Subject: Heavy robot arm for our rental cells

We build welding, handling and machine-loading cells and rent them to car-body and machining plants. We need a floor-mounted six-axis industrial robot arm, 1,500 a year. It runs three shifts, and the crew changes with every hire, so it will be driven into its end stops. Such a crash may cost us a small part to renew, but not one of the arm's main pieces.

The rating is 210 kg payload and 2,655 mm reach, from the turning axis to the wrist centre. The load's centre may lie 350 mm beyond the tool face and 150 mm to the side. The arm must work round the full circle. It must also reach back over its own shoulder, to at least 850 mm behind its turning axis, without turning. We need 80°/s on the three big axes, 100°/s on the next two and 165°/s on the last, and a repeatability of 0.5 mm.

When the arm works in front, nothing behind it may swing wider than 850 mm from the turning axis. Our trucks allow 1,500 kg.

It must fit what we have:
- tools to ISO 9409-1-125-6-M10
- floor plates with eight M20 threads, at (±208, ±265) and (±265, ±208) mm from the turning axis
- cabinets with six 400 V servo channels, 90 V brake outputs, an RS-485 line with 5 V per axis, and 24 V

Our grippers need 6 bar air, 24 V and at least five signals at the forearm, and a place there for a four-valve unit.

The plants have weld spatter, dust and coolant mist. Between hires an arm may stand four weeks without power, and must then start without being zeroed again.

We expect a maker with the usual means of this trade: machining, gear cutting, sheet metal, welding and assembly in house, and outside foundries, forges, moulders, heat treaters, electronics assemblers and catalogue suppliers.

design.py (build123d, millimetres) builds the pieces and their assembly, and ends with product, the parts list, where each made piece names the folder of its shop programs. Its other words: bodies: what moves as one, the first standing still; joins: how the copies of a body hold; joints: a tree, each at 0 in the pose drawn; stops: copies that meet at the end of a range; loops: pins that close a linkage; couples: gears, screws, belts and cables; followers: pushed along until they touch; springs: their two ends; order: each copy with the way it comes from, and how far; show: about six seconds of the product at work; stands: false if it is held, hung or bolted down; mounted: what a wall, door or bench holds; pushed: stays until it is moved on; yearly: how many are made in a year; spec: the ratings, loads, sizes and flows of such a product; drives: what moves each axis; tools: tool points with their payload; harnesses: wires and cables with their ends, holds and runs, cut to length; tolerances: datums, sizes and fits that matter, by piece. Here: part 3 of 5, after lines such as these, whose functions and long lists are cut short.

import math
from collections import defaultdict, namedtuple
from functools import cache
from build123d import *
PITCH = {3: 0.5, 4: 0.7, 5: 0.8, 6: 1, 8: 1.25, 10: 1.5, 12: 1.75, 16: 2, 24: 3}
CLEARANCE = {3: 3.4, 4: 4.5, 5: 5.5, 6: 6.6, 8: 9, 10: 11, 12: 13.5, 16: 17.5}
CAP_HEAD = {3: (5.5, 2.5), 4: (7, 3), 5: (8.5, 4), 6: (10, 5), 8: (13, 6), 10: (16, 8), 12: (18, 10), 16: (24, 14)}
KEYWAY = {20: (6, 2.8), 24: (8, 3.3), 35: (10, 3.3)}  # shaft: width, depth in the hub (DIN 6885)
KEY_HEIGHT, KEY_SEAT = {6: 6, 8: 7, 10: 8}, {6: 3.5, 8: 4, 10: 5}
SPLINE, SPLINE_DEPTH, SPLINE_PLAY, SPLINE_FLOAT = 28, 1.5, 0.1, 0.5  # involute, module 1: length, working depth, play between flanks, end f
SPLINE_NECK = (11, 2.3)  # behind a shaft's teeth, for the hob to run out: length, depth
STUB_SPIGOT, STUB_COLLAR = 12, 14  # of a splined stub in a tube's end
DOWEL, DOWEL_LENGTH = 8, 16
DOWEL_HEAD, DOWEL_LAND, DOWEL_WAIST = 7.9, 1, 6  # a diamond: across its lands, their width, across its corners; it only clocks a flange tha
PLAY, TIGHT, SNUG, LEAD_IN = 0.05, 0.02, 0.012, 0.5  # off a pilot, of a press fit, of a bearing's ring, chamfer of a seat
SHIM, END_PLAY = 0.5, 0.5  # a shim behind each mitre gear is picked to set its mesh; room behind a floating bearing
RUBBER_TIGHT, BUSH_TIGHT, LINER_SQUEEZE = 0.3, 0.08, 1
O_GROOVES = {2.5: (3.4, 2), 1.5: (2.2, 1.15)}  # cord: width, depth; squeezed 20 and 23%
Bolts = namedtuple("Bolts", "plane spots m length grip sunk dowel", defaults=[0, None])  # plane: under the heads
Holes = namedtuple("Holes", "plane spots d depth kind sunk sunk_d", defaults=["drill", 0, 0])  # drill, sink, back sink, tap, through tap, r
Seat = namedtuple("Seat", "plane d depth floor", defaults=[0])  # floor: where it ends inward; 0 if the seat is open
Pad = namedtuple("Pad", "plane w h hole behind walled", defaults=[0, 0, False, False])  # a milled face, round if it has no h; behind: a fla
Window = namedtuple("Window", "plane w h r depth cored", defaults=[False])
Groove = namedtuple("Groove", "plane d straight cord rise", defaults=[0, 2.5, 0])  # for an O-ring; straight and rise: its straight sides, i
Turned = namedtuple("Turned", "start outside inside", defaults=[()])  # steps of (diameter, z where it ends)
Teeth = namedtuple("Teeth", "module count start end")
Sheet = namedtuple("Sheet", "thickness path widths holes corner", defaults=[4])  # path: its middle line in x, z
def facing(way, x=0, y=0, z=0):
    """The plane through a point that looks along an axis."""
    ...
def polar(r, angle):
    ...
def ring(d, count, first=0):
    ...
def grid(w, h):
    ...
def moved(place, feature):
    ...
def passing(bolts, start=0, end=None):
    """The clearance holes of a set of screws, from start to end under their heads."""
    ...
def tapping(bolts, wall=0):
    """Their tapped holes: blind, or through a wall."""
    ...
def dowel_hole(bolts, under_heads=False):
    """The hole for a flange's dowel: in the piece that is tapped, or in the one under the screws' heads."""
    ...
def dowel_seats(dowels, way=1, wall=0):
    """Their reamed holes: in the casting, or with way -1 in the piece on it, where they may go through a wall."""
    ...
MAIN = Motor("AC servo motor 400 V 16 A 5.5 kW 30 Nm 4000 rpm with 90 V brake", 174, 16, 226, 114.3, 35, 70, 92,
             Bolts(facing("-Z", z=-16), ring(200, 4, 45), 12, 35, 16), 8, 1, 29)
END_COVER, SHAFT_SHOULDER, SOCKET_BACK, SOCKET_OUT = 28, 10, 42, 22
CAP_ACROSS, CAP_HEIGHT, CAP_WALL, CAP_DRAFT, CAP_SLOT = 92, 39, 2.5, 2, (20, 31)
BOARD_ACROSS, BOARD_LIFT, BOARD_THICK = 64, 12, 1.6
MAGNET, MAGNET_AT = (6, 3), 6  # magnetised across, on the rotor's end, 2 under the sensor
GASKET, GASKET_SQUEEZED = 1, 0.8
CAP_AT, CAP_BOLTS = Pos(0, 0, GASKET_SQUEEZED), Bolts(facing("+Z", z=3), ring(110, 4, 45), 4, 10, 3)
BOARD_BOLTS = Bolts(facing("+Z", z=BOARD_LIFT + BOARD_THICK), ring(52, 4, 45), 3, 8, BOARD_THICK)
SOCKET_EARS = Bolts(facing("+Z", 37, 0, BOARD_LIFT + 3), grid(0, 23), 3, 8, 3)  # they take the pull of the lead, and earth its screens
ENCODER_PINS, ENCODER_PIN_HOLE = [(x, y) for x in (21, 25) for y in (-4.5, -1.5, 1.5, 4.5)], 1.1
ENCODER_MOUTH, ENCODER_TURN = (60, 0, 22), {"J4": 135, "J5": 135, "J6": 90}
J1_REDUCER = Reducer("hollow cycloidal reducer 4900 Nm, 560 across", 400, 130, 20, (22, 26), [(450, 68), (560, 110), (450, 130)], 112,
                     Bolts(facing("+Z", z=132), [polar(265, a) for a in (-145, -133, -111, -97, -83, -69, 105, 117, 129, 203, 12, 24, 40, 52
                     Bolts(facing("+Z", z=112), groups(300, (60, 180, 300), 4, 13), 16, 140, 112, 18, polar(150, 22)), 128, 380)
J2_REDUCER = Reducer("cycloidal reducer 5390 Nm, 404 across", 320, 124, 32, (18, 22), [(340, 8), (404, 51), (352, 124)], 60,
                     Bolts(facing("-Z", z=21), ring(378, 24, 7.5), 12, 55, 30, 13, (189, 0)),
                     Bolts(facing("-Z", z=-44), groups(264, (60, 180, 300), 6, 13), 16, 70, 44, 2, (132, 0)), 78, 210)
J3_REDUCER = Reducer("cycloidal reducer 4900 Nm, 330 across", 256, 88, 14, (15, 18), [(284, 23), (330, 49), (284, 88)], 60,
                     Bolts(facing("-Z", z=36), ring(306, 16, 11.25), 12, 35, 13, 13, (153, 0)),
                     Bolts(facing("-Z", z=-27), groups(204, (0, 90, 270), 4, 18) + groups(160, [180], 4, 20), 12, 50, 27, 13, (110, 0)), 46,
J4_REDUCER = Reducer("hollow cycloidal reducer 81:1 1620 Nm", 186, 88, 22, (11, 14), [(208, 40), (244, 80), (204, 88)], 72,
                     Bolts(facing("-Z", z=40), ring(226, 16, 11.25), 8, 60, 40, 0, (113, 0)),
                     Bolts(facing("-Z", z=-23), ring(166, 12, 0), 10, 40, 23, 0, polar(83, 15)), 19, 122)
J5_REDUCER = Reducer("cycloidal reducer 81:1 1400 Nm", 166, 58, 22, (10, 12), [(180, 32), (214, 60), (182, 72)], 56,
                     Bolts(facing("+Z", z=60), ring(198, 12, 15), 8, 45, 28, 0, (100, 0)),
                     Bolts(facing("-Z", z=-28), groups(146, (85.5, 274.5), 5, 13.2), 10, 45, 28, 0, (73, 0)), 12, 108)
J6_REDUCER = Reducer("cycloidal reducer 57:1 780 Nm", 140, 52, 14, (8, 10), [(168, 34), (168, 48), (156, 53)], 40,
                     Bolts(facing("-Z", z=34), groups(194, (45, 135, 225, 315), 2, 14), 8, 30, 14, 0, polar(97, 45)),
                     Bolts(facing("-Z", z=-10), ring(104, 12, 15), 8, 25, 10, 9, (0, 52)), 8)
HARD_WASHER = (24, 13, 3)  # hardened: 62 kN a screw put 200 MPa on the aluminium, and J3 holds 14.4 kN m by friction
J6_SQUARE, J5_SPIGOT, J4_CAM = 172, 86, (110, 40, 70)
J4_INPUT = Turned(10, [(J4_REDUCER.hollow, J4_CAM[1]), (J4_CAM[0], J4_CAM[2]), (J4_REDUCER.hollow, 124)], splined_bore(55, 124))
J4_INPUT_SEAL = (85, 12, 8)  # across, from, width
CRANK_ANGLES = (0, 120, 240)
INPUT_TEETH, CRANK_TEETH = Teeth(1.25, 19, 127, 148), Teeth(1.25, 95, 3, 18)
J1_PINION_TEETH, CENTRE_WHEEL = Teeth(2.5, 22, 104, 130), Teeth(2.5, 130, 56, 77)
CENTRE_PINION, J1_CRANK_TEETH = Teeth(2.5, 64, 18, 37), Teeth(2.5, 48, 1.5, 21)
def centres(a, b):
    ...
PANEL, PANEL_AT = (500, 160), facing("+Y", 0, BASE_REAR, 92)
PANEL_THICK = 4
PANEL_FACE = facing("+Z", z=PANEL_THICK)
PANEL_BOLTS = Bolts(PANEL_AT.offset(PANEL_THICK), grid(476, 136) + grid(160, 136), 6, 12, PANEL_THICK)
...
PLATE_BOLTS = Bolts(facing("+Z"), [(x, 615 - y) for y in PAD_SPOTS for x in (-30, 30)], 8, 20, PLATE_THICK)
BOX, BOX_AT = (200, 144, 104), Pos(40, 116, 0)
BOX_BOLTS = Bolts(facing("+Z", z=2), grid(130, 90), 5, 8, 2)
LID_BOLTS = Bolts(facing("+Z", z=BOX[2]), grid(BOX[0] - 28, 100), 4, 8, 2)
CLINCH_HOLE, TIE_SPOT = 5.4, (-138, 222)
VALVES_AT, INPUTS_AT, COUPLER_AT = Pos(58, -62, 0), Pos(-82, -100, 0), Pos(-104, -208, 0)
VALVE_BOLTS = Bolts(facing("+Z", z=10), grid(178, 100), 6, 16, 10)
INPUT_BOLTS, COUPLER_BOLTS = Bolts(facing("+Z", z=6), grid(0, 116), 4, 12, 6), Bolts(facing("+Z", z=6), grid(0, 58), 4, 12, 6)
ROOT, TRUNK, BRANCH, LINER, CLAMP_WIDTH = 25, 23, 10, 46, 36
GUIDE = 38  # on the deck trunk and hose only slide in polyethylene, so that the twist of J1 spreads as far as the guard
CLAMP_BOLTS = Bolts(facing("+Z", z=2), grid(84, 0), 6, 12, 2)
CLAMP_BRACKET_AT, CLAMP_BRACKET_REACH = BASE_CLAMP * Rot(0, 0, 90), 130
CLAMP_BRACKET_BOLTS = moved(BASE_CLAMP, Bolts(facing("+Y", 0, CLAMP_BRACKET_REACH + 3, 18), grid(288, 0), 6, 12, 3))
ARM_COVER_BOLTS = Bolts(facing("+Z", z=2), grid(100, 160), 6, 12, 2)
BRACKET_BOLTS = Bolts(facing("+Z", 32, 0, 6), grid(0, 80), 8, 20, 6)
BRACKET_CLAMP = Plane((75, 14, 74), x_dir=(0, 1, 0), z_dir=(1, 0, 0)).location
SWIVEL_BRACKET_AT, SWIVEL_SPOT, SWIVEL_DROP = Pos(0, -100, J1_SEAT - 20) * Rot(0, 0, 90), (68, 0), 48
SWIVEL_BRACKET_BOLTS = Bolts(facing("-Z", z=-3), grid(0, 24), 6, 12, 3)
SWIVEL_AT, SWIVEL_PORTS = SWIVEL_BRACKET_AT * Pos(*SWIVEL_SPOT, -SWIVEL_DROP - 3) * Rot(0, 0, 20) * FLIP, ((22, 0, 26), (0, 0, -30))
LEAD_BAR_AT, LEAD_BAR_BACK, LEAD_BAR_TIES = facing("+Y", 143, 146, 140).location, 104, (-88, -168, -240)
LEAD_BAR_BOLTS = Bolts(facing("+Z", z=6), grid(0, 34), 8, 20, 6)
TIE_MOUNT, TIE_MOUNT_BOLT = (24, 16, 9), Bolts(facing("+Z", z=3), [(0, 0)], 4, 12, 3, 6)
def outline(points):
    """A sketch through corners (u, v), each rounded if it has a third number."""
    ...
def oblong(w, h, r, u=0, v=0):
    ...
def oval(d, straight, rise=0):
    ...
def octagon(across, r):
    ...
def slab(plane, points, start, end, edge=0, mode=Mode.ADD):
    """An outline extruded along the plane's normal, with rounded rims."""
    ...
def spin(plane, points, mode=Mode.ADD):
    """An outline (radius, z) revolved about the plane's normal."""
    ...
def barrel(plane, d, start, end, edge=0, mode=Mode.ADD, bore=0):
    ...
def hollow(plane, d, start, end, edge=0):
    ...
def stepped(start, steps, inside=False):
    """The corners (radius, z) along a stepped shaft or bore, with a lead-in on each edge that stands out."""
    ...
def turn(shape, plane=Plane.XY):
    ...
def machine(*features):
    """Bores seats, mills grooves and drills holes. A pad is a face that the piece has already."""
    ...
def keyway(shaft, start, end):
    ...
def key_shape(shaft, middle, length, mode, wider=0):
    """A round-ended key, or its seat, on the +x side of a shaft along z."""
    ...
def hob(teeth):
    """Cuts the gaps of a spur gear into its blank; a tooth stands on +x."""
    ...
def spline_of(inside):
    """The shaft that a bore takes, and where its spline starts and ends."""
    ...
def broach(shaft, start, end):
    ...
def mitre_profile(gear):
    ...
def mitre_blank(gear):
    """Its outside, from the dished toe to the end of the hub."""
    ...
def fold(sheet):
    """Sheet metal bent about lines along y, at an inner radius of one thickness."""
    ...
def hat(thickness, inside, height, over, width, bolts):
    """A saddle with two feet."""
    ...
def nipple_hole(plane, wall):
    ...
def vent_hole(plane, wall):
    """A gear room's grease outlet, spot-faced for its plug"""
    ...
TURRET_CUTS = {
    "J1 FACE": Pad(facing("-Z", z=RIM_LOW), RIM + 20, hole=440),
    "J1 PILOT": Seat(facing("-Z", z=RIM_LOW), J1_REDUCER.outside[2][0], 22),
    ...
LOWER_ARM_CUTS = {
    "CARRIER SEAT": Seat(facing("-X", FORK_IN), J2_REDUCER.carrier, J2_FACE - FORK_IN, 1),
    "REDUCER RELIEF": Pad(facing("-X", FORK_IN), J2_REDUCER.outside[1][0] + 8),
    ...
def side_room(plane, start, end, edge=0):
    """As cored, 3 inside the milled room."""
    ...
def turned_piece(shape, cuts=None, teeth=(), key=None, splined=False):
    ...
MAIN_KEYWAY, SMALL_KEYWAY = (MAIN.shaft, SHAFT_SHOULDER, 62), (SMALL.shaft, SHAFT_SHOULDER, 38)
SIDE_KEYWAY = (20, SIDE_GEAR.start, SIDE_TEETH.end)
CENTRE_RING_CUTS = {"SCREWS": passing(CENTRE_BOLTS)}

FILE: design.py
def make_centre_wheel():
    return turned_piece(CENTRE_RING, CENTRE_RING_CUTS, [CENTRE_WHEEL])


def make_j1_pinion():
    return turned_piece(J1_PINION, teeth=[J1_PINION_TEETH], key=MAIN_KEYWAY)


def make_input_gear():
    return turned_piece(INPUT_GEAR, teeth=[INPUT_TEETH], key=MAIN_KEYWAY)


def make_j4_pinion():
    return turned_piece(PINIONS["J4"], teeth=[PINION_TEETH["J4"]], key=SMALL_KEYWAY)


def make_j5_pinion():
    return turned_piece(PINIONS["J5"], teeth=[PINION_TEETH["J5"]], key=SMALL_KEYWAY)


def make_j6_pinion():
    return turned_piece(PINIONS["J6"], teeth=[PINION_TEETH["J6"]], key=SMALL_KEYWAY)


def make_j4_wheel():
    d, start, width = WHEEL_GROOVE
    with BuildPart() as wheel:
        add(turned_piece(WHEELS["J4"], teeth=[WRIST_WHEEL], splined=True))
        barrel(Plane.XY, 2 * d, start, start + width, mode=Mode.SUBTRACT, bore=d)
    return wheel.part


def make_j5_wheel():
    return turned_piece(WHEELS["J5"], teeth=[WRIST_WHEEL], splined=True)


def make_j6_wheel():
    return turned_piece(WHEELS["J6"], teeth=[WRIST_WHEEL], splined=True)


def make_side_gear():
    return turned_piece(SIDE_GEAR, teeth=[SIDE_TEETH], key=SIDE_KEYWAY)


def make_idler():
    d, start, width = IDLER_GROOVE
    with BuildPart() as idler:
        add(turned_piece(IDLER, teeth=[SIDE_TEETH]))
        hollow(Plane.XY, d, start, start + width)
    return idler.part

def mitre_gear(gear):
    flank = mitre_profile(gear)
    other = [Vector(p.X, -p.Y, p.Z) for p in flank]
    sections = []
    for reach in (0.5, 1.15):  # the gap, square to the pitch cone
        plane = Plane(Vector(1, 0, 1) * reach * gear.module * gear.count / 2, x_dir=(0, 1, 0), z_dir=(1, 0, 1))
        a, b = [[tuple(plane.to_local_coords(p * plane.origin.length / p.dot(plane.z_dir)))[:2] for p in side] for side in (flank, other)]
        with BuildSketch(plane) as gap:
            with BuildLine():
                ThreePointArc(*a)
                ThreePointArc(*b)
                Line(a[0], b[0])
                Line(a[2], b[2])
            make_face()
        sections.append(gap.sketch)
    with BuildPart() as piece:
        spin(Plane.XY, mitre_blank(gear) + stepped(gear.toe, gear.inside, True)[::-1])
        cutter = loft(sections, ruled=True, mode=Mode.PRIVATE)
        add([Rot(0, 0, 360 * k / gear.count) * cutter for k in range(gear.count)], mode=Mode.SUBTRACT)
        if gear.stem:
            broach(*spline_of(gear.inside))
        else:
            keyway(gear.inside[-1][0], gear.toe, gear.end)
    return piece.part


def make_bend_mitre():
    return mitre_gear(BEND_MITRE)


def make_twist_mitre():
    return mitre_gear(TWIST_MITRE)


def make_bend_pinion():
    d, start, width = STEM_GROOVE
    with BuildPart() as pinion:
        add(mitre_gear(BEND_PINION))
        barrel(Plane.XY, BEND_PINION.hub, start, start + width, mode=Mode.SUBTRACT, bore=d)
        machine(*CONE_THREADS)
    return pinion.part


def make_twist_pinion():
    d, start, width = TWIST_GROOVE
    with BuildPart() as pinion:
        add(mitre_gear(TWIST_PINION))
        barrel(Plane.XY, TWIST_PINION.hub, start, start + width, mode=Mode.SUBTRACT, bore=d)
    return pinion.part


def locating_ring_outside():
    (d, start, end), rim = TWIST_RING_GROOVE, stepped(TWIST_RING.start, TWIST_RING.outside)
    r = rim[1][0]
    return [*rim[:2], (r, start - r + d / 2), (d / 2, start), (d / 2, end), (r, end + r - d / 2), *rim[2:]]


def make_locating_ring():
    with BuildPart() as piece:
        spin(Plane.XY, locating_ring_outside() + stepped(TWIST_RING.start, TWIST_RING.inside, True)[::-1])
    return piece.part


def end_thread(z):
    return Holes(facing("+Z", z=z), [(0, 0)], 6, 16, "tap")


def tube_ends(joint):
    """The collars of its stubs keep a shaft between its two hubs."""
    rear, front = SHAFTS[joint][-2:]
    return rear + SPLINE_FLOAT + STUB_COLLAR, front - SPLINE_FLOAT - STUB_COLLAR


def shaft_tube(joint):
    d, wall, *_ = SHAFTS[joint]
    with BuildPart() as tube:
        barrel(Plane.XY, d, *tube_ends(joint), bore=d - 2 * wall)
    return tube.part


def make_j4_shaft():
    return shaft_tube("J4")


def make_j5_shaft():
    return shaft_tube("J5")


def make_j6_shaft():
    return shaft_tube("J6")


STUB_TEETH = {j: Teeth(1, d - 2, STUB_COLLAR + SPLINE_NECK[0], STUB_COLLAR + SPLINE_FLOAT + SPLINE) for j, (d, *_) in SHAFTS.items()}
STUBS = {j: Turned(-STUB_SPIGOT, [(d - 2 * wall - PLAY, 0), (d, STUB_COLLAR), (d - 2 * SPLINE_NECK[1], STUB_TEETH[j].start), (d, STUB_TEETH[j].end)], [(bore, STUB_TEETH[j].end)])
         for j, (d, wall, bore, *_) in SHAFTS.items()}


def make_j4_stub():
    return turned_piece(STUBS["J4"], teeth=[STUB_TEETH["J4"]])


def make_j5_stub():
    return turned_piece(STUBS["J5"], teeth=[STUB_TEETH["J5"]])


def make_j6_stub():
    return turned_piece(STUBS["J6"], teeth=[STUB_TEETH["J6"]])


def make_cross_shaft():
    with BuildPart() as shaft:
        turn(CROSS_SHAFT)
        for middle in CROSS_KEYS:
            key_shape(20, middle, 16, Mode.SUBTRACT)
        machine(end_thread(CROSS_SHAFT.outside[-1][1]))
    return shaft.part


PIPE_CUTS = {"FLANGE SCREWS": passing(PIPE_BOLTS)._replace(plane=facing("-Z")), "O-RING": Groove(facing("-Z"), 108)}
CARTRIDGE_CUTS = {"FLANGE SCREWS": passing(CARTRIDGE_BOLTS),
                  **{f"FLAT {k}": Window(facing("+Z", s * (CARTRIDGE_FLATS / 2 + 10), 0, SIDE_FLOOR + 7).rotated((0, 0, 90)), 66, 20, 10, 7.5) for k, s in ((1, -1), (2, 1))}}
PIN_CUTS = {"FLANGE SCREWS": passing(PIN_BOLTS)}
NECK_SLEEVE_CUTS = {"COLLAR SCREWS": passing(NECK_BOLTS)}
IDLER_PIN_CUTS = {"FLANGE SCREWS": passing(IDLER_BOLTS)._replace(plane=facing("-Z")),
                  **{f"FLAT {k}": Window(facing("-Z", s * (IDLER_FLATS / 2 + 10)).rotated((0, 0, 90)), 84, 20, 10, 7.5) for k, s in ((1, -1), (2, 1))}}
GUIDE_BUSH_CUTS = {"COLLAR SCREWS": passing(BUSH_BOLTS)}
GUIDE_NIPPLE = nipple_hole(facing("+Y", 0, 48, 7), 26)
FRONT_PLATE_CUTS = {"CASE SCREWS": passing(FRONT_BOLTS), "BUSH SCREWS": tapping(moved(Pos(0, 0, 24), BUSH_BOLTS))}
BEND_COVER_CUTS = {"COVER SCREWS": passing(BEND_COVER_BOLTS), "NIPPLE": nipple_hole(facing("+Z", z=20), 10), "O-RING": Groove(facing("-Z"), 150),
                   **{f"NOTCH {k}": Window(Plane((*spot, 20), x_dir=(*spot, 0)), 28, 14, 7, BEND_COVER_BOLTS.sunk) for k, spot in enumerate(ring(180, len(BEND_COVER_BOLTS.spots)), 1)}}
TOOL_FACE = facing("-Z", z=TOOL_FLANGE.start)
TOOL_FLANGE_CUTS = {"CARRIER SCREWS": passing(J6_REDUCER.carrier_bolts), "CARRIER DOWEL": dowel_hole(J6_REDUCER.carrier_bolts, True),
                    "TOOL THREADS": Holes(TOOL_FACE, ring(125, 6), 10, -TOOL_FLANGE.start, "through tap"),
                    "TOOL DOWEL": Holes(TOOL_FACE, ring(125, 1, 30), 10, -TOOL_FLANGE.start, "ream")}


def make_cable_pipe():
    return turned_piece(PIPE, PIPE_CUTS)


def make_pipe_mouth():
    (bore, top), = PIPE_MOUTH.inside
    with BuildPart() as mouth:
        spin(Plane.XY, stepped(PIPE_MOUTH.start, PIPE_MOUTH.outside) + [(bore / 2, top, MOUTH_RADIUS), *stepped(PIPE_MOUTH.start, PIPE_MOUTH.inside, True)[1::-1]])
    return mouth.part


def make_bearing_ring():
    return turned_piece(BEARING_RING)


def make_neck_sleeve():
    return turned_piece(NECK_SLEEVE, NECK_SLEEVE_CUTS)


def make_cartridge():
    return turned_piece(CARTRIDGE, CARTRIDGE_CUTS)


def make_spacer():
    return turned_piece(SPACER)


def make_idler_pin():
    return turned_piece(IDLER_PIN, {**IDLER_PIN_CUTS, "END": end_thread(IDLER_PIN.outside[-1][1])})


def make_bend_cover():
    return turned_piece(BEND_COVER, BEND_COVER_CUTS)


def make_tool_flange():
    return turned_piece(TOOL_FLANGE, TOOL_FLANGE_CUTS)


def make_front_plate():
    return turned_piece(FRONT_PLATE, FRONT_PLATE_CUTS)


def make_spring_plate():
    return turned_piece(SPRING_PLATE, GUIDE_PIN_HOLES)


def make_guide_bush():
    d, start, width = GREASE_GROOVE
    with BuildPart() as bush:
        add(turned_piece(GUIDE_BUSH, {**GUIDE_BUSH_CUTS, "NIPPLE": GUIDE_NIPPLE}))
        hollow(Plane.XY, d, start, start + width)
    return bush.part


def make_balancer_rod():
    return turned_piece(ROD)


def make_pivot_pin():
    return turned_piece(PIVOT_PIN, PIN_CUTS)


def make_rod_pin():
    return turned_piece(ROD_PIN, PIN_CUTS)


def make_stop_pin():
    return turned_piece(STOP_PIN)


def make_crush_ring():
    d, wall, height = CRUSH_RING
    return plain_ring(d, d - 2 * wall, height)


def make_elbow_pad():
    (bore, floor), = ELBOW_PAD.inside
    with BuildPart() as pad:
        turn(ELBOW_PAD._replace(inside=()))
        hollow(Plane.XY, bore, ELBOW_PAD.start, floor)
    return pad.part


ELBOW_STOP_CUTS = {"SCREWS": passing(ELBOW_STOP_BOLTS), "DOWEL": dowel_seats(ELBOW_STOP_DOWEL, -1),
                   **{f"PAD {k} SEAT": Seat(side, round(ELBOW_PAD.outside[0][0]), -ELBOW_PAD.start) for k, side in enumerate(ELBOW_PADS_AT, 1)}}


def make_elbow_stop():
    with BuildPart() as block:
        slab(Plane.XY, oblong(*ELBOW_STOP[:2], 0), 0, ELBOW_STOP[2])
        machine(*ELBOW_STOP_CUTS.values())
    return block.part


def plain_ring(d, bore, height):
    with BuildPart() as piece:
        barrel(Plane.XY, d, 0, height, bore=bore)
    return piece.part


def coil_spring(name):
    d, wire, _ = SPRINGS[name]
    return plain_ring(d, d - 2 * wire, SPRING_FITTED[name])


def make_outer_spring():
    return coil_spring("Outer spring")


def make_middle_spring():
    return coil_spring("Middle spring")


def make_inner_spring():
    return coil_spring("Inner spring")


def make_spring_guide():
    d, bore, length = SPRING_GUIDE
    with BuildPart() as guide:
        barrel(Plane.XY.offset(SEAT_LIFT["Inner spring"]), d, 0, length, bore=bore)
        machine(*GUIDE_PIN_HOLES.values())
    return guide.part


# ================================================================ covers and sheet metal
SIDE_NIPPLE_AT = facing("+Z", IDLER_Y / 2, 28, SIDE_COVER)
SIDE_VENT = vent_hole(facing("+Z", 1.5 * IDLER_Y, -20, SIDE_COVER), 13)
SIDE_COVER_CUTS = {"JOINT FACE": Pad(facing("-Z", -53), 232, 126), "COVER SCREWS": passing(SIDE_BOLTS), "NIPPLE": nipple_hole(SIDE_NIPPLE_AT, 7),
                   "VENT": SIDE_VENT,
                   "O-RING": Groove(facing("-Z", IDLER_Y), 2 * (SIDE_ROOM[2] + SEAL_LAND), SIDE_ROOM[0] - 2 * SIDE_ROOM[2], 1.5, SIDE_ROOM[1] - 2 * SIDE_ROOM[2])}


@cache
def side_cover_casting():
    with BuildPart() as cover:
        slab(Plane.XY, SIDE_OUTLINE, 0, SIDE_COVER)
        fillet(cover.edges().group_by(Axis.Z)[-1], 1.5)
        side_room(Plane.XY, -4, SIDE_COVER - 7, 3)
        barrel(SIDE_VENT.plane, 20, -SIDE_VENT.depth, -2, 2)
    return cover.part


def make_side_cover():
    with BuildPart() as cover:
        add(side_cover_casting())
        machine(*SIDE_COVER_CUTS.values())
    return cover.part


def cap_body(inset):
    with BuildPart() as body:
        extrude(outline(octagon(CAP_ACROSS - 2 * inset, 10 - inset)), CAP_HEIGHT - inset, dir=(0, 0, 1), taper=CAP_DRAFT)
        fillet(body.edges().group_by(Axis.Z)[-1], 5 - inset)
    return body.part


def cap_slot(less=0):
    w, h = CAP_SLOT[0] / 2 - less, CAP_SLOT[1] - less
    return [(-w - 1, 0), (w + 1, 0), (w, h, 3), (-w, h, 3)]


def cap_skin():
    with BuildPart() as skin:
        add(cap_body(0))
        slab(Plane.XY, oblong(CAP_ACROSS + 1, CAP_ACROSS + 1, 8), 0, CAP_BOLTS.grip)
    return skin.part


def make_encoder_cap():
    with BuildPart() as cap:
        add(cap_skin())
        add(cap_body(CAP_WALL), mode=Mode.SUBTRACT)
        slab(facing("+X"), cap_slot(), 30, 50, mode=Mode.SUBTRACT)
        machine(passing(CAP_BOLTS))
    return cap.part


GROMMET = (CAP_ACROSS / 2 - 5, CAP_ACROSS / 2 + 0.5, 14 - RUBBER_TIGHT)  # from, to, bore


def gasket_skin():
    with BuildPart() as skin:
        slab(Plane.XY, oblong(CAP_ACROSS + 1, CAP_ACROSS + 1, 8), 0, GASKET)
        slab(Plane.XY, octagon(CAP_ACROSS - 8, 6), 0, GASKET, mode=Mode.SUBTRACT)
        slab(facing("+X", z=GASKET_SQUEEZED), cap_slot(-RUBBER_TIGHT), *GROMMET[:2])
        slab(facing("+X"), oblong(2 * cap_slot(-RUBBER_TIGHT)[1][0], GASKET_SQUEEZED, 0, 0, GASKET_SQUEEZED / 2), *GROMMET[:2])
        machine(Holes(facing("+Z", z=GASKET), CAP_BOLTS.spots, CLEARANCE[CAP_BOLTS.m], GASKET))
    return skin.part


def make_encoder_gasket():
    """Seals the cap's rim, and its slot round the socket."""
    with BuildPart() as gasket:
        add(gasket_skin())
        hollow(facing("+X", z=ENCODER_MOUTH[2]), GROMMET[2], *GROMMET[:2])
    return gasket.part


def make_encoder_board():
    with BuildPart() as board:
        barrel(Plane.XY, BOARD_ACROSS, 0, BOARD_THICK)
        machine(Holes(facing("+Z", z=BOARD_THICK), BOARD_BOLTS.spots, 3.2, BOARD_THICK), Holes(facing("+Z", z=BOARD_THICK), ENCODER_PINS, ENCODER_PIN_HOLE, BOARD_THICK))
    return board.part


def flat(size, thickness, holes, corner=6, low=0):
    return Sheet(thickness, [(-size[0] / 2, low + thickness / 2), (size[0] / 2, low + thickness / 2)], [size[1]], holes, corner)


def on_panel(spot):
    return Pos(*spot, PANEL_THICK)


OUTLETS_AT = {kind: OUTLET_AT.location * on_panel(spot) * Pos(0, 0, SOCKET_PLATE_BOLTS.grip * (spot in PLATED)) for kind, spot in OUTLET_SPOTS.items()}
BULKHEAD, AIR_BORE = {"air": 16, "signal": 20, "spare": 20}, 6.5
BOX_SOCKETS = {"valves": facing("+X", BOX[0] / 2, 20, 56), "inputs": facing("-X", -BOX[0] / 2, -36, 68), "robot": facing("-X", -BOX[0] / 2, 16, 68)}
LEAD_TIES = {"motors": Plane((-29, 0, 40), (0, 0, 1), (-1, 0, 0)), **{f"bar {k}": facing("-Z", x, 0, LEAD_BAR_BACK) for k, x in enumerate(LEAD_BAR_TIES, 1)}}
SHEETS = {
    "Connector panel": flat(PANEL, PANEL_THICK, [
        passing(moved(PANEL_AT.location.inverse(), PANEL_BOLTS)), Holes(PANEL_FACE, [AIR_SPOT], BULKHEAD["air"] + 0.5, PANEL_THICK),
        Holes(PANEL_FACE, [EARTH_SPOT], 6, PANEL_THICK, "through tap"),
        Window(Plane(on_panel(BATTERY_SPOT)), *BATTERY_WINDOW, 4, PANEL_THICK), tapping(moved(on_panel(BATTERY_SPOT), BATTERY_BOLTS), PANEL_THICK),
        *[Window(Plane(on_panel(spot)), *SOCKET_WINDOWS[kind], 3, PANEL_THICK) for kind, spot in PANEL_SOCKETS.items()],
        *[tapping(moved(on_panel(spot), SOCKET_BOLTS[kind]), PANEL_THICK) for kind, spot in PANEL_SOCKETS.items()]]),
    "Outlet panel": flat(OUTLET, PANEL_THICK, [passing(moved(OUTLET_AT.location.inverse(), OUTLET_BOLTS)),
                                               *[Holes(PANEL_FACE, [spot], BULKHEAD[kind] + 0.5, PANEL_THICK) for kind, spot in [*OUTLET_SPOTS.items(), ("air", SPARE_PORT)]],
                                               *[tapping(moved(on_panel(spot), SOCKET_PLATE_BOLTS), PANEL_THICK) for spot in PLATED]]),
    "Socket plate": flat(SOCKET_PLATE, SOCKET_PLATE_BOLTS.grip, [passing(SOCKET_PLATE_BOLTS), Holes(SOCKET_PLATE_BOLTS.plane, [(0, 0)], BULKHEAD["signal"] + 0.5, SOCKET_PLATE_BOLTS.grip)], 3),
    "Valve plate": flat(PLATE, PLATE_THICK, [passing(PLATE_BOLTS), Holes(facing("+Z", *TIE_SPOT), grid(18, 0), 6.6, PLATE_THICK), tapping(moved(BOX_AT, BOX_BOLTS), PLATE_THICK),
                                             *[tapping(moved(*unit), PLATE_THICK) for unit in ((VALVES_AT, VALVE_BOLTS), (INPUTS_AT, INPUT_BOLTS), (COUPLER_AT, COUPLER_BOLTS))]], low=-PLATE_THICK),
    "Valve box": Sheet(2, [(s * x, z) for s in (-1, 1) for x, z in ((BOX[0] / 2 - 22, BOX[2] - 3), (BOX[0] / 2 - 1, BOX[2] - 3), (BOX[0] / 2 - 1, 1))[::-s]],
                       [BOX[1] - 9] * 5, [passing(BOX_BOLTS), Holes(LID_BOLTS.plane.offset(-LID_BOLTS.grip), LID_BOLTS.spots, CLINCH_HOLE, 2),
                                          *[Holes(side, [(0, 0)], BULKHEAD["signal"] + 0.5, 2) for side in BOX_SOCKETS.values()]], 2),
    "Valve box lid": Sheet(2, [(s * (BOX[1] / 2 - 1), z) for s in (-1, 1) for z in (1, BOX[2] - 1)[::-s]], [BOX[0]] * 3, [passing(moved(Rot(0, 0, -90), LID_BOLTS))], 2),
    "Cable saddle": hat(2, LINER, LINER, 104, CLAMP_WIDTH, CLAMP_BOLTS),
    "Arm cable cover": hat(2, 66, 56, 120, 200, ARM_COVER_BOLTS),
    "Elbow bracket": Sheet(6, [(52, 3), (3, 3), (3, 106), (72, 106), (72, 52)], [134] * 4, [passing(BRACKET_BOLTS), tapping(moved(BRACKET_CLAMP, CLAMP_BOLTS), 6)]),
    "Lead bar": Sheet(6, [(11, 3), (-26, 3), (-26, LEAD_BAR_BACK + 3), (-260, LEAD_BAR_BACK + 3)], [56] * 3,
                      [passing(LEAD_BAR_BOLTS), *[Holes(plane, grid(0, 22), 6.6, 6) for plane in LEAD_TIES.values()]]),
    "Swivel bracket": Sheet(3, [(-11, -1.5), (20, -1.5), (20, -SWIVEL_DROP - 1.5), (84, -SWIVEL_DROP - 1.5)], [44] * 3,
                            [passing(SWIVEL_BRACKET_BOLTS), Holes(facing("+Z", z=-SWIVEL_DROP), [SWIVEL_SPOT], BULKHEAD["air"] + 0.5, 3)]),
    "Clamp bracket": Sheet(3, [(-22, -1.5), (CLAMP_BRACKET_REACH + 1.5, -1.5), (CLAMP_BRACKET_REACH + 1.5, 28)], [104, 310],
                           [tapping(moved(Rot(0, 0, -90), CLAMP_BOLTS), 3), passing(moved(CLAMP_BRACKET_AT.inverse(), CLAMP_BRACKET_BOLTS))]),
    **{name: flat(size, HATCH_BOLTS[name].grip, [passing(HATCH_BOLTS[name])]) for name, (size, *_) in HATCHES.items()},
}


def sheet_piece(name):
    with BuildPart() as piece:
        fold(SHEETS[name])
    return piece.part


def make_connector_panel():
    return sheet_piece("Connector panel")


def make_outlet_panel():
    return sheet_piece("Outlet panel")


def make_socket_plate():
    return sheet_piece("Socket plate")


def make_valve_plate():
    return sheet_piece("Valve plate")


def make_valve_box():
    return sheet_piece("Valve box")


def make_valve_box_lid():
    return sheet_piece("Valve box lid")


def make_cable_saddle():
    return sheet_piece("Cable saddle")


def make_arm_cable_cover():
    return sheet_piece("Arm cable cover")


def make_elbow_bracket():
    return sheet_piece("Elbow bracket")


def make_lead_bar():
    return sheet_piece("Lead bar")


def make_swivel_bracket():
    return sheet_piece("Swivel bracket")


def make_clamp_bracket():
    return sheet_piece("Clamp bracket")


def make_base_cover():
    return sheet_piece("Base cover")


def make_box_cover():
    return sheet_piece("Box cover")


REAR_COVER = 156


def make_rear_cover():
    with BuildPart() as cover:
        barrel(Plane.XY, REAR_COVER, 0, REAR_BOLTS.grip)
        machine(passing(REAR_BOLTS._replace(plane=facing("+Z", z=REAR_BOLTS.grip))))
    return cover.part


# ================================================================ bought parts
def make_screw(m, length):
    head, key = CAP_HEAD[m]
    with BuildPart() as screw:
        spin(Plane.XY, [(0, -length), (m / 2 - 0.5, -length), (m / 2, 0.5 - length), (m / 2, 0), (head / 2, 0), (head / 2, 0.9 * m), (head / 2 - 0.1 * m, m), (0, m)])
        slab(Plane.XY, ring(key / math.cos(math.pi / 6), 6), 0.45 * m, m, mode=Mode.SUBTRACT)
    return screw.part


def hexagon(across, start, end):
    slab(Plane.XY, ring(across / math.cos(math.pi / 6), 6), start, end)


LOCK_NUTS = {6: (10, 5.2, 7), 24: (36, 21.5, 28.7)}  # across flats, height of the hexagon, with the nylon ring


def make_lock_nut(m):
    across, flats, height = LOCK_NUTS[m]
    with BuildPart() as nut:
        hexagon(across, 0, flats)
        barrel(Plane.XY, 0.87 * across, flats, height)
        hollow(Plane.XY, m, 0, height)
    return nut.part


def make_clinch_nut():
    with BuildPart() as nut:
        barrel(Plane.XY, 7.9, 0, 2, bore=LID_BOLTS.m)
        barrel(Plane.XY, CLINCH_HOLE, -0.9, 0, bore=LID_BOLTS.m)
    return nut.part


def make_set_screw():
    with BuildPart() as screw:
        spin(Plane.XY, [(0, -10), (2.4, -10), (3, -9.4), (3, 0), (0, 0)])
        slab(Plane.XY, ring(3.5, 6), -3.9, 0, mode=Mode.SUBTRACT)
    return screw.part


def make_dowel():
    """A round shank, and a diamond head with its lands on y."""
    r = DOWEL_HEAD / 2
    with BuildPart() as pin:
        turn(Turned(0, [(DOWEL + TIGHT, DOWEL_LENGTH / 2), (DOWEL_HEAD, DOWEL_LENGTH)]))
        for s in (1, -1):
            flanks = [(DOWEL_LAND / 2, -r), (DOWEL_WAIST / 2, 0), (DOWEL_LAND / 2, r), (DOWEL, r), (DOWEL, -r)]
            slab(Plane.XY, [(s * u, s * v) for u, v in flanks], DOWEL_LENGTH / 2, DOWEL_LENGTH, mode=Mode.SUBTRACT)
    return pin.part


def make_spring_pin():
    d, length = GUIDE_PIN
    with BuildPart() as pin:
        barrel(Plane.XY, d + BUSH_TIGHT, 0, length, bore=d - 2.4)  # as it sits; free, it is 6.5 across
        slab(Plane.XY, [(0, -0.3), (d, -0.3), (d, 0.3), (0, 0.3)], 0, length, mode=Mode.SUBTRACT)
    return pin.part


def make_port_cap():
    """Four barbed fingers snap behind the panel."""
    r, behind = (BULKHEAD["air"] + 0.5) / 2, -PANEL_THICK - 0.1
    tip = behind - 3
    with BuildPart() as cap:
        spin(Plane.XY, [(0, 0), (r - 1.2, 0), (r - 1.2, tip), (r - 0.5, tip), (r + 0.4, behind), (r - 0.2, behind), (r - 0.2, 0), (12, 0), (12, 2), (11, 3), (0, 3)])
        for angle in (0, 90):
            slab(Plane(Rot(0, 0, angle)), [(-12, -1.5), (12, -1.5), (12, 1.5), (-12, 1.5)], tip, 0, mode=Mode.SUBTRACT)
    return cap.part


def make_cone_screw():
    m, length = CONE_SCREW
    with BuildPart() as screw:
        spin(Plane.XY, [(0, 0), (0.25, 0), (m / 2, m / 2 - 0.25), (m / 2, length), (0, length)])
        slab(Plane.XY, ring(2.9, 6), length - 3, length, mode=Mode.SUBTRACT)
    return screw.part


def make_breather():
    with BuildPart() as breather:
        turn(Turned(-12, [(12, 0), (14, 12)]))
        hexagon(22, 0, 7)
        barrel(Plane.XY, 34, 11, 36, 4)
    return breather.part


def make_vent_plug():
    with BuildPart() as plug:
        add(Pos(0, 0, 1.5) * make_screw(8, 12))
        barrel(Plane.XY, 14, 0, 1.5)
    return plug.part


def make_key(shaft, length):
    with BuildPart() as key:
        key_shape(shaft, 0, length, Mode.ADD, TIGHT)
    return key.part


BEARINGS = {"6004": (20, 42, 12, 69), "6012": (60, 95, 18, 415), "6824": (120, 150, 16, 540), "6906": (30, 47, 9, 50),
            "6909": (45, 68, 12, 128), "6910": (50, 72, 12, 132), "6916": (80, 110, 16, 380)}  # and grams


def outer_ring(d, bore, width):
    return turned_piece(Turned(0, [(d, width)], [(bore, width)]))


def make_bearing_ring_of(number, which):
    bore, outside, width, _ = BEARINGS[number]
    split, balls = [round(bore + share * (outside - bore)) for share in (0.32, 0.76)]
    with BuildPart() as race:
        add(plain_ring(split, bore, width) if which == "inner" else outer_ring(outside, split + 0.1, width))
        if number != "6004" and which == "inner":
            barrel(Plane.XY, balls, width / 4, 3 * width / 4, bore=bore)
        elif number != "6004":
            hollow(Plane.XY, balls + 0.1, width / 4 - PLAY, 3 * width / 4 + PLAY)
    return race.part


ANGULAR_BEARING = {"inner": [(15, 0), (19.5, 0), (19.5, 2), (18, 2), (18, 9), (15, 9)], "cage": [(18.03, 2.02), (20.5, 2.02), (20.5, 6.98), (18.03, 6.98)],
                   "outer": [(20.53, 0), (23, 0), (23.5, 0.5), (23.5, 8.5), (23, 9), (19, 9), (19, 7), (20.53, 7)]}  # 7906


def make_angular_bearing_part(which):
    with BuildPart() as part:
        spin(Plane.XY, ANGULAR_BEARING[which])
    return part.part


def make_circlip(d, bore, thick):
    with BuildPart() as clip:
        barrel(Plane.XY, d, 0, thick, bore=bore)
        slab(Plane.XY, oblong(d, 6, 0, d / 2), 0, thick, mode=Mode.SUBTRACT)
    return clip.part

def make_shim(bore, d):
    with BuildPart() as shim:
        barrel(Plane.XY, d, 0, SHIM, bore=bore + 0.1)
        if bore in KEYWAY:
            keyway(bore, 0, SHIM)
    return shim.part


def make_plain_bush():
    with BuildPart() as bush:
        barrel(Plane.XY, BUSH_SEAT + BUSH_TIGHT, 0, 40, bore=PIN)
        hollow(facing("+X", z=20), 5, 0, BUSH_SEAT)
    return bush.part


def make_flanged_bush():
    with BuildPart() as bush:
        barrel(Plane.XY, BUSH_SEAT + BUSH_TIGHT, -24, 0, bore=PIN)
        barrel(Plane.XY, BUSH_FLANGE[0], 0, BUSH_FLANGE[1], bore=PIN)
        hollow(facing("+X", z=-9), 5, 0, BUSH_SEAT)
    return bush.part


def make_o_ring(groove):
    with BuildPart() as seal:
        if groove.straight:
            track = oval(groove.d, groove.straight, groove.rise).wire()
            with BuildSketch(Plane(track @ 0, z_dir=track % 0)):
                Circle(groove.cord / 2)
            sweep(path=track)
        else:
            Torus(groove.d / 2, groove.cord / 2)
    return seal.part


def make_lip_seal(bore, outside, width):
    r, rim, t = bore / 2 - RUBBER_TIGHT, (outside + RUBBER_TIGHT) / 2, min(2, width / 3)
    with BuildPart() as seal:
        spin(Plane.XY, [(rim, 0), (rim, width), (r + 1, width), (r, width / 2), (r, 1), (r + t, 1), (r + 1.5 * t, width - t), (rim - t, width - t), (rim - t, 0)])
    return seal.part


def make_nipple():
    with BuildPart() as nipple:
        spin(Plane.XY, [(0, -5.5), (3, -5.5), (3, 3), (2.2, 6), (3.2, 8), (2, 10.5), (0, 10.5)])
        hexagon(7, 0, 3)
    return nipple.part


def make_buffer():
    with BuildPart() as buffer:
        spin(Plane.XY, [(0, -20), (6, -20), (6, 0), (BUFFER[0] / 2, 0), (BUFFER[0] / 2 - 1, BUFFER[1], 3), (0, BUFFER[1])])
    return buffer.part


def make_stop_pad(size, bolts):
    with BuildPart() as pad:
        slab(Plane.XY, oblong(*size[:2], 5), 0, size[2])
        machine(passing(bolts))
    return pad.part


def make_liner(bore):
    top = LINER + LINER_SQUEEZE * (bore != GUIDE)
    with BuildPart() as liner:
        slab(facing("-Y"), [(-LINER / 2, 0), (LINER / 2, 0), (LINER / 2, top, 3), (-LINER / 2, top, 3)], -CLAMP_WIDTH / 2, CLAMP_WIDTH / 2)
        for side in ("-Y", "+Y"):  # lips at the saddle's edges
            slab(facing(side, z=(top + 2) / 2), oblong(LINER, top + 2, 3), CLAMP_WIDTH / 2, CLAMP_WIDTH / 2 + 2)
        hollow(facing("-Y", z=LINER / 2), bore, -CLAMP_WIDTH, CLAMP_WIDTH)
    return liner.part


def power_mouth(motor):
    return Vector(motor.square / 2 + SOCKET_OUT, 0, SOCKET_BACK - motor.length + 28 * motor.socket_way)


def motor_seal(motor):
    return Groove(Plane.XY, round(motor.pilot) + 8)


def make_motor_housing(motor):
    back, mouth = -motor.length, power_mouth(motor)
    with BuildPart() as housing:
        slab(Plane.XY, oblong(motor.square, motor.square, 14), -motor.flange, 0)
        slab(Plane.XY, octagon(motor.square - 2, 6), back, -motor.flange)
        turn(Turned(-1, [(motor.pilot - PLAY, 4)]))
        slab(facing("+X", z=back + SOCKET_BACK), oblong(30, 30, 4), 50, mouth.X + 15, 3)  # angled power socket
        barrel(facing("+Z", mouth.X), 24, *sorted((back + SOCKET_BACK, mouth.Z)))
        spin(Plane.XY, [(0, back), (motor.square / 2 - 9, back), (motor.square / 2 - 9, -26), (motor.shaft + 5, -26), (motor.shaft + 5, -8),
                        (motor.shaft / 2 + 3.5, -8), (motor.shaft / 2 + 3.5, 4), (0, 4)], Mode.SUBTRACT)
        machine(motor_seal(motor), passing(motor.bolts))
    return housing.part


def make_motor_stator(motor):
    r, bore, back = motor.square / 2 - 9, motor.rotor / 2 + 0.8, 62 - motor.length
    with BuildPart() as stator:
        barrel(Plane.XY, 2 * r, back + 16, -46, bore=2 * bore)
        spin(Plane.XY, [(bore + 3, back, 6), (r - 4, back, 6), (r - 4, -30, 6), (bore + 3, -30, 6)])  # winding heads
    return stator.part


def make_motor_rotor(motor):
    r, back = motor.shaft / 2, -motor.length
    with BuildPart() as rotor:
        turn(Turned(back - END_COVER - MAGNET_AT - 1, [(20, back + 2), (28, back + 36), (motor.rotor, back + 41), (34, back + 78), (motor.rotor, -46), (motor.shaft + 12, -26),
                                           (motor.shaft + 6, SHAFT_SHOULDER), (motor.shaft, motor.reach)]))
        keyed = (MAIN_KEYWAY if motor is MAIN else SMALL_KEYWAY)[2]
        key_shape(motor.shaft, (SHAFT_SHOULDER + keyed) / 2, keyed - SHAFT_SHOULDER - 6, Mode.ADD)
        machine(Holes(facing("+Z", z=motor.reach), [(0, 0)], motor.draw, 26, "tap"))
        hollow(facing("-Z", z=back - END_COVER), MAGNET[0] + 0.1, MAGNET_AT, MAGNET_AT + 1)
    return rotor.part


def make_motor_brake(motor):
    """Coil, armature and end plate, round the rotor's friction disc."""
    r, disc, back = motor.square / 2 - 9, motor.rotor / 2, -motor.length
    with BuildPart() as brake:
        spin(Plane.XY, [(24, back), (r, back), (r, back + 48), (24, back + 48), (24, back + 41.2), (disc + 1, back + 41.2), (disc + 1, back + 35.8), (24, back + 35.8)])
    return brake.part


END_COVER_THREADS = [tapping(bolts) for bolts in (moved(CAP_AT, CAP_BOLTS), BOARD_BOLTS, SOCKET_EARS)]


def make_motor_cover(motor):
    """On z = 0, where the encoder stands."""
    with BuildPart() as cover:
        slab(Plane.XY, octagon(motor.square - 4, 6), -END_COVER, 0)
        fillet(cover.edges().group_by(Axis.Z)[-1], 3)
        for bolts in (BOARD_BOLTS, SOCKET_EARS):
            for x, y in bolts.spots:
                barrel(facing("+Z", bolts.plane.origin.X + x, y), 7, 0, BOARD_LIFT)
        hollow(Plane.XY, 42, -END_COVER, 10 - END_COVER)
        hollow(Plane.XY, 22, -END_COVER, 0)
        machine(*END_COVER_THREADS)
    return cover.part


def races(reducer):
    return reducer.lip + 1, reducer.length - reducer.race[1]


def case_seal(reducer):
    """The groove in the face with which the case lies on its link."""
    if reducer is J5_REDUCER:
        return Groove(facing("-Z", z=reducer.outside[0][1]), reducer.outside[0][0] + 4.5)
    return Groove(facing("+Z", z=reducer.outside[1][1]), reducer.outside[2][0] + 4.5)


def carrier_seals(reducer):
    """At J3 the screws stand between the cranks, so each crank's bore has a ring of its own."""
    cranks = [Groove(facing("-Z", *polar(crank_circle(reducer), a)), 42.5) for a in CRANK_ANGLES if reducer is J3_REDUCER]
    return [Groove(facing("-Z"), reducer.seal)] * bool(reducer.seal) + cranks


def case_start(reducer):
    return 12 if reducer is J1_REDUCER else 6 if reducer in (J2_REDUCER, J3_REDUCER) else 5


def reducer_vents(reducer):
    """The grease leaves the elbow, roll and twist reducers through their cases, beyond the discs."""
    d = reducer.outside[1][0]
    return [vent_hole(facing("-X", -d / 2, 0, z), (d - reducer.carrier) / 2 + reducer.race[0] + 1) for unit, z in ((J3_REDUCER, 38), (J4_REDUCER, 52), (J6_REDUCER, 24)) if unit is reducer]


def reducer_holes(reducer):
    """Of the case, and of the carrier."""
    case, carrier = reducer.case_bolts, reducer.carrier_bolts
    if reducer is J1_REDUCER:
        return [tapping(case, 42), dowel_hole(case)], [passing(carrier), dowel_hole(carrier, True)]
    cover = [tapping(moved(Pos(0, 0, reducer.outside[2][1]), BEND_COVER_BOLTS), 13)] * (reducer is J5_REDUCER)
    return [passing(case), dowel_hole(case, True), *cover, *reducer_vents(reducer)], [tapping(carrier), dowel_hole(carrier)]


def make_reducer_case(reducer):
    r, (depth, width), (first, second), end = reducer.carrier / 2, reducer.race, races(reducer), reducer.outside[2][1]
    start = case_start(reducer)
    far = [(r, reducer.length + 1), (16, reducer.length + 1), (16, reducer.length + 5), (r - 12, reducer.length + 5), (r - 12, end)] if reducer is J5_REDUCER else [(r, end)]
    bore = [(r + 4, start), (r + 4, start + 7), (r + 0.5, start + 7), (r + 0.5, first), (r, first), (r, first + width), (r - depth + 0.1, first + width),
            (r - depth + 0.1, second), (r, second), *far]
    outside = [(d - PLAY * (k == (0 if reducer is J5_REDUCER else 2)), z) for k, (d, z) in enumerate(reducer.outside)]  # the pilot slides in
    with BuildPart() as case:
        spin(Plane.XY, stepped(start, outside) + bore[::-1])
        if reducer is J6_REDUCER:
            with BuildSketch(Plane.XY.offset(reducer.outside[0][1])):
                RectangleRounded(J6_SQUARE, J6_SQUARE, 28)
                Circle(r + 6, mode=Mode.SUBTRACT)
            extrude(amount=reducer.case_bolts.grip)
        machine(case_seal(reducer), *reducer_holes(reducer)[0])
    return case.part


def crank_circle(reducer):
    return centres(CENTRE_PINION, J1_CRANK_TEETH) if reducer is J1_REDUCER else centres(INPUT_TEETH, CRANK_TEETH)


def make_reducer_carrier(reducer):
    top = facing("+Z", z=reducer.length)
    with BuildPart() as carrier:
        turn(Turned(0, [(reducer.carrier - PLAY, reducer.lip + 1), (reducer.carrier - 2 * reducer.race[0], reducer.length)]))
        if reducer in (J5_REDUCER, J6_REDUCER):
            turn(Turned(-5, [((J5_SPIGOT if reducer is J5_REDUCER else TOOL_FLANGE.inside[0][0]) - PLAY, 1)]))
        hollow(Plane.XY, reducer.hollow + 0.1, 8 if reducer is J6_REDUCER else -5, reducer.length)
        if reducer is J4_REDUCER:
            hollow(Plane.XY, NECK_COLLAR, 0, 7)
            hollow(Plane.XY, J4_INPUT_SEAL[0], 0, sum(J4_INPUT_SEAL[1:]))
            hollow(Plane.XY, J4_CAM[0] + 0.2, J4_CAM[1] - 0.05, J4_CAM[2] + 0.05)
        if reducer is J1_REDUCER:
            hollow(Plane.XY, 150, 0, 20)
            machine(Seat(top, 150, 16), Seat(top.offset(-16), 138, 3))
        if reducer in (J1_REDUCER, J2_REDUCER, J3_REDUCER):
            machine(Holes(top, [polar(crank_circle(reducer), a) for a in CRANK_ANGLES], 34.1, reducer.length))
        machine(*carrier_seals(reducer), *reducer_holes(reducer)[1])
    return carrier.part


def make_crank(teeth, length):
    """A crankshaft with its spur gear, which lies above z = 0."""
    tip = teeth.module * (teeth.count + 2)
    with BuildPart() as crank:
        turn(Turned(8 - length, [(34, teeth.start), (tip, teeth.end)]))
        barrel(Plane.XY, tip * 0.56, teeth.end - 4, teeth.end, mode=Mode.SUBTRACT, bore=30)
        hob(teeth)
    return crank.part


def make_j4_input():
    return turned_piece(J4_INPUT, splined=True)


def input_tip(gear):
    return (gear.inside[-2][1] if len(gear.inside) > 1 else gear.toe) + 0.5


def make_wrist_input(gear, reducer, end, key):
    """A reducer's input shaft with its key, from the apex of the mitre gear that it carries."""
    d = round(gear.inside[-1][0])
    with BuildPart() as shaft:
        turn(Turned(input_tip(gear), [(d, gear.end + SHIM), (reducer.hollow, end)]))
        key_shape(d, (input_tip(gear) + gear.end) / 2, key, Mode.ADD)
        machine(end_thread(0)._replace(plane=facing("-Z", z=input_tip(gear))))
    return shaft.part


def make_encoder_socket():
    x, _, z = ENCODER_MOUTH
    top = BOARD_LIFT + BOARD_THICK
    with BuildPart() as socket:
        slab(Plane.XY, oblong(14, 16, 1, 24), top, z + 8)
        spin(facing("+X", z=z), [(0, 28), (7, 28), (7, x - 10), (6, x - 10), (6, x), (0, x)])
        slab(SOCKET_EARS.plane, oblong(7, 30, 3), -SOCKET_EARS.grip, 0)
        slab(SOCKET_EARS.plane, oblong(7, 12, 0), 0, 6)
        machine(passing(SOCKET_EARS))
        for pin in ENCODER_PINS:
            barrel(facing("+Z", *pin), 0.8, top - 3, top)
    return socket.part


def make_panel_socket(kind):
    (width, length), bolts = SOCKET_WINDOWS[kind], SOCKET_BOLTS[kind]
    with BuildPart() as socket:
        slab(Plane.XY, oblong(44, length + 28, 5), 0, bolts.grip)
        slab(Plane.XY, oblong(42, length + 7, 5), 0, 28)
        slab(Plane.XY, oblong(width - 1, length - 1, 3), -14, 0)
        slab(Plane.XY, oblong(width - 1, length - 1, 3), 16, 28, mode=Mode.SUBTRACT)
        machine(passing(bolts))
    return socket.part


def make_bulkhead(d):
    """A socket or hose union that goes through a panel, whose face is z = 0."""
    with BuildPart() as body:
        turn(Turned(-16, [(d, 0), (d + 2, 18)]))
        hexagon(d + 7, 0, 5)
        if d == BULKHEAD["air"]:
            hollow(Plane.XY, AIR_BORE, -16, 18)
        else:
            barrel(Plane.XY, d - 5, 8, 18, mode=Mode.SUBTRACT, bore=d - 9)
    return body.part


def make_air_swivel():
    """An elbow under the panel, and through it a stem in which the hose's collet turns."""
    d, ((reach, _, level), (_, _, end)) = BULKHEAD["air"], SWIVEL_PORTS
    with BuildPart() as body:
        turn(Turned(end, [(d - 1, -16), (d, 0), (d + 4, level + 10)]))
        hexagon(d + 7, 0, 5)
        barrel(facing("+X", z=level), d + 1, 0, reach)
        hollow(Plane.XY, AIR_BORE, end, level + 4)
        hollow(facing("+X", z=level), AIR_BORE - 0.1, 0, reach)
    return body.part


def make_tie_mount():
    length, width, height = TIE_MOUNT
    with BuildPart() as mount:
        slab(Plane.XY, oblong(length, width, 3), 0, height)
        slab(facing("-Y", z=height - 3), oblong(12, 2, 0), -width, width, mode=Mode.SUBTRACT)
        machine(passing(TIE_MOUNT_BOLT))
    return mount.part


def make_bulkhead_nut(d):
    with BuildPart() as nut:
        hexagon(d + 6, 0, 4)
        hollow(Plane.XY, d, 0, 4)
    return nut.part


def make_battery_case():
    with BuildPart() as case:
        slab(Plane.XY, oblong(104, 88, 6), 0, 3)
        slab(Plane.XY, oblong(BATTERY_WINDOW[0] - 1, BATTERY_WINDOW[1] - 1, 5), -CELL[1], 0)
        machine(Holes(facing("+Z", z=3), CELL_SPOTS, CELL[0] + 0.4, CELL[1]), passing(BATTERY_BOLTS, 4))
    return case.part


def make_battery_lid():
    with BuildPart() as lid:
        slab(Plane.XY, oblong(104, 88, 6), 3, BATTERY_BOLTS.grip)
        machine(passing(BATTERY_BOLTS))
    return lid.part


VALVE_PITCH, VALVE_PORTS = 36, {"supply": (-94, 34, 26), "signal": (94, 20, 26)}
VALVE_OUTLETS = [[((k - 1.5) * VALVE_PITCH + side, -82, 20) for side in (-9, 9)] for k in range(4)]
GRIPPER_VALVE = 2


def make_valve_terminal():
    with BuildPart() as terminal:
        slab(Plane.XY, oblong(194, 124, 4), 0, VALVE_BOLTS.grip)
        slab(Plane.XY, oblong(160, 132, 3), 0, 38)
        for k, height in enumerate((66, 96, 70, 96)):
            x = (k - 1.5) * VALVE_PITCH
            slab(facing("+X"), [(-62, 36), (96, 36), (96, height), (-20, height), (-20, height - 14), (-62, height - 14)], x - 16, x + 16, 2)
            for outlet in VALVE_OUTLETS[k]:
                barrel(facing("-Y", *outlet), 14, -22, 0, 1, bore=8)
        for x, y, z in VALVE_PORTS.values():
            barrel(facing("+X" if x > 0 else "-X", 0, y, z), 16, 78, abs(x), 1)
        machine(passing(VALVE_BOLTS))
    return terminal.part


INPUT_PORT, COUPLER_PORTS = (-42, -20, 24), [(24, y, 20) for y in (11, -11)]


def make_input_block():
    with BuildPart() as block:
        slab(Plane.XY, oblong(30, 128, 6), 0, INPUT_BOLTS.grip)
        slab(Plane.XY, oblong(60, 104, 6), 0, 42, 2)
        for spot in grid(28, 60) + grid(28, 0):
            barrel(facing("+Z", *spot), 16, 40, 50, 1, bore=10)
        barrel(facing("-X", 0, *INPUT_PORT[1:]), 14, 28, -INPUT_PORT[0], 1)
        machine(passing(INPUT_BOLTS))
    return block.part


def make_air_coupler():
    with BuildPart() as coupler:
        slab(Plane.XY, oblong(20, 68, 4), 0, COUPLER_BOLTS.grip)
        slab(Plane.XY, oblong(26, 46, 2), 0, 32)
        for x, y, z in COUPLER_PORTS:
            barrel(facing("+X", 0, y, z), 15, -x, x, 1)
            hollow(facing("+X", 0, y, z), 8, -x, x)
        machine(passing(COUPLER_BOLTS))
    return coupler.part


# ================================================================ the copies, in the order of assembly
PIECES, SHAPES, PLACES, BODIES = {}, {}, defaultdict(list), defaultdict(list)
JOINS, JOINTS, COUPLES, BENCH = [], [], [], [[]]
YELLOW, GREY, BLACK, RED = "#f4d01e paint", "#55544f paint", "#1f1e21 paint", "#d9283c plastic"
IRON, DUCTILE, CAST_ALU, GEAR_STEEL = "cast iron", "ductile iron", "aluminium A356", "case-hardening steel 16MnCr5"


def made(name, make, material, finish, **more):
    PIECES[name], SHAPES[name] = {"folder": make.__name__[5:], "material": material, "finish": finish, **more}, make


def bought(name, make, sold_as, finish=None, grams=None, material=None, threads=()):
    words = {"finish": finish, "grams": grams and round(grams, 1), "material": material, "threads": list(threads)}
    PIECES[name], SHAPES[name] = {"bought": sold_as, **{k: v for k, v in words.items() if v}}, make
    return name


def point(place, *local):
    return [round(v, 4) for v in (place * Pos(*(local or (0, 0, 0)))).position]


def way(place, *local):
    return [round(v, 6) for v in (place * Pos(*(local or (0, 0, 1)))).position - place.position]


def thread(d, start, end, male=True, pitch=None):
    return {"male": male, "d": d, "pitch": pitch or PITCH[d], "from": list(start), "to": list(end)}


def threads_of(*holes):
    return [thread(h.d, point(h.plane.location, *s, -h.sunk), point(h.plane.location, *s, -h.depth), False) for h in holes if "tap" in h.kind for s in h.spots]


def copy(piece, body, place):
    PLACES[piece].append(place)
    BODIES[body].append(name := f"{piece}-{len(PLACES[piece])}")
    return name


def step(names, along, travel):
    """Puts copies in from that far along the z of a place."""
    BENCH[-1].append({"put": names, "from": way(along, 0, 0, math.copysign(1, travel)), "travel": abs(travel)} if BENCH[-1] else {"put": names})
    return names


def put(piece, body, place, travel=60, along=None):
    return step([copy(piece, body, place)], along or place, travel)[0]


def aside():
    BENCH.append([])


def bring(group, along, travel, *beyond):
    """Puts in what was built aside; beyond: the further moves that lead out into the open."""
    steps = BENCH.pop()
    BENCH[-1].append({"group": group, "steps": steps})
    if not beyond:
        return step(["@" + group], along, travel)
    BENCH[-1].append({"put": ["@" + group], "path": [way(along, *move) for move in [(0, 0, travel), *beyond]]})


def press(a, b):
    JOINS.append([a, b, "press"])


def step_each(names, spots, under, travel, beyond):
    """beyond: for screws and washers under an overhang, the further moves that lead from a hole out into the open."""
    if not beyond:
        return step(names, under, travel)
    for name, spot in zip(names, spots):
        BENCH[-1].append({"put": [name], "path": [way(under, *move) for move in [(0, 0, travel), *beyond(Vector(spot))]]})


def screws(bolts, body, place=Location(), beyond=None):
    name = bought(f"Screw M{bolts.m}x{bolts.length}", lambda: make_screw(bolts.m, bolts.length), f"ISO4762 M{bolts.m}x{bolts.length}", "blackened steel")
    under = place * bolts.plane.location
    return step_each([copy(name, body, under * Pos(*spot)) for spot in bolts.spots], bolts.spots, under, bolts.length + min(bolts.sunk, 20) + 2, beyond)


def washers(bolts, body, place, beyond=None):
    """Hardened washers under screws that bear on aluminium."""
    washer, under = bought("Hard washer", lambda: plain_ring(*HARD_WASHER), "hardened washer EN 14399-6 13x24x3", "blackened steel", 7.5, "steel C45"), place * bolts.plane.location
    step_each([copy(washer, body, under * Pos(*spot, -HARD_WASHER[2])) for spot in bolts.spots], bolts.spots, under, bolts.length + 5, beyond)


def dowel(hole, body, place, owner):
    """Presses a diamond pin into a flange's hole, with its lands square to the line to the pilot, whose axis goes through the place."""
    pin = bought("Dowel", make_dowel, f"hardened diamond locating pin {DOWEL} p6 x {DOWEL_LENGTH}, head {DOWEL_HEAD}", "steel", 4.9, "bearing steel 100Cr6")
    x, y, _ = hole.plane.to_local_coords(Vector())
    press(put(pin, body, place * hole.plane.location * Pos(0, 0, -DOWEL_LENGTH / 2) * Rot(0, 0, math.degrees(math.atan2(y, x))), 12), owner)


def shear_dowels(dowels, body, place, owner):
    d, length = dowels.d, dowels.length
    pin = bought(f"Dowel {d}x{length}", lambda: turned_piece(Turned(0, [(d + TIGHT, length)])), f"hardened dowel pin ISO 8734 {d} m6 x {length}", "steel", d * d * length / 162, "bearing steel 100Cr6")
    for name in step([copy(pin, body, place * dowels.plane.location * Pos(*spot, -length / 2)) for spot in dowels.spots], place, length):
        press(name, owner)


def end_screw(body, place, d=25):
    """A washer and a screw on a shaft's end."""
    put(bought(f"End washer {d}", lambda: plain_ring(d, 6.4, 2), f"shaft end washer 6.4x{d}x2", "zinc steel", d * d / 85, "steel"), body, place, 10)
    screws(Bolts(facing("+Z", z=2), [(0, 0)], 6, 16, 2), body, place)


def bearing(number, inner_body, outer_body, place, travel):
    bore, outside, width, grams = BEARINGS[number]
    rings = [bought(f"Bearing {number} {which}", lambda which=which: make_bearing_ring_of(number, which), *(
        ["BEARING 6004"] if number == "6004" else [f"ball bearing {number} {bore}x{outside}x{width}", "steel", grams * share, "bearing steel 100Cr6"]))
        for which, share in (("inner", 0.35), ("outer", 0.65))]
    return step([copy(rings[0], inner_body, place), copy(rings[1], outer_body, place)], place, travel)


def key(shaft, length, body, place, owner):
    width = KEYWAY[shaft][0]
    size = f"{width}x{KEY_HEIGHT[width]}x{length}"
    piece = bought(f"Key {size}", lambda: make_key(shaft, length), f"parallel key DIN 6885 A {size}", "steel", width * KEY_HEIGHT[width] * length / 135, "steel C45")
    press(put(piece, body, place, 8, place * Rot(0, 90, 0)), owner)


def fitted_bearing(number, shaft, seat, place, travel):
    """shaft and seat: a body, and its copy that the ring is tight on; None for a ring that floats."""
    for race, (_, owner) in zip(bearing(number, shaft[0], seat[0], place, travel), (shaft, seat)):
        if owner:
            press(race, owner)


def shim(bore, d, body, place, travel):
    """It ends on the place."""
    name = bought(f"Shim {bore}", lambda: make_shim(bore, d), f"shim ring {bore}x{d}, 0.3 to 0.7 thick", "steel", (d * d - bore * bore) / 325, "steel")
    put(name, body, place * Pos(0, 0, -SHIM), travel)


def circlip(name, size, body, place):
    piece = bought(f"Circlip {name}", lambda: make_circlip(*size), f"circlip {name}", "blackened steel", size[0] / 6, "spring steel")
    PIECES[piece]["flexible"] = True
    put(piece, body, place, 70)


def end_cap(body, place, hub):
    """Closes a hollow gear, so that no grease runs into its shaft."""
    cap = bought("Sealing cap", lambda: plain_ring(22 + RUBBER_TIGHT, 0, 4), "rubber-covered sealing cap 22x4", "black rubber", 3, "rubber NBR")
    press(put(cap, body, place * Pos(0, 0, 1), -12), hub)


def toothed_washer(place):
    put(bought("Toothed washer", lambda: plain_ring(*TOOTHED_WASHER), "serrated lock washer DIN 6798 A 6.4", "zinc steel", 0.4, "steel"), "base", place, 20)


def o_ring_piece(groove):
    size = f"{groove.d + round(2 * (groove.straight + groove.rise) / math.pi) - groove.cord:g}x{groove.cord}"
    return bought(f"O-ring {size}", lambda: make_o_ring(groove), f"round cord ring {size}, laid oval" if groove.straight else f"ORING {size}", "black rubber", material="rubber NBR")


def o_ring(groove, body, place):
    put(o_ring_piece(groove), body, place * groove.plane.offset(groove.cord / 2 - O_GROOVES[groove.cord][1]).location, 170)


def put_sealed(piece, cuts, body, place, travel=60):
    """Lays the O-ring in the piece's groove, and puts both in."""
    aside()
    put(piece, body, place)
    o_ring(cuts["O-RING"], body, place)
    bring(f"sealed {piece.lower()}", place, travel)
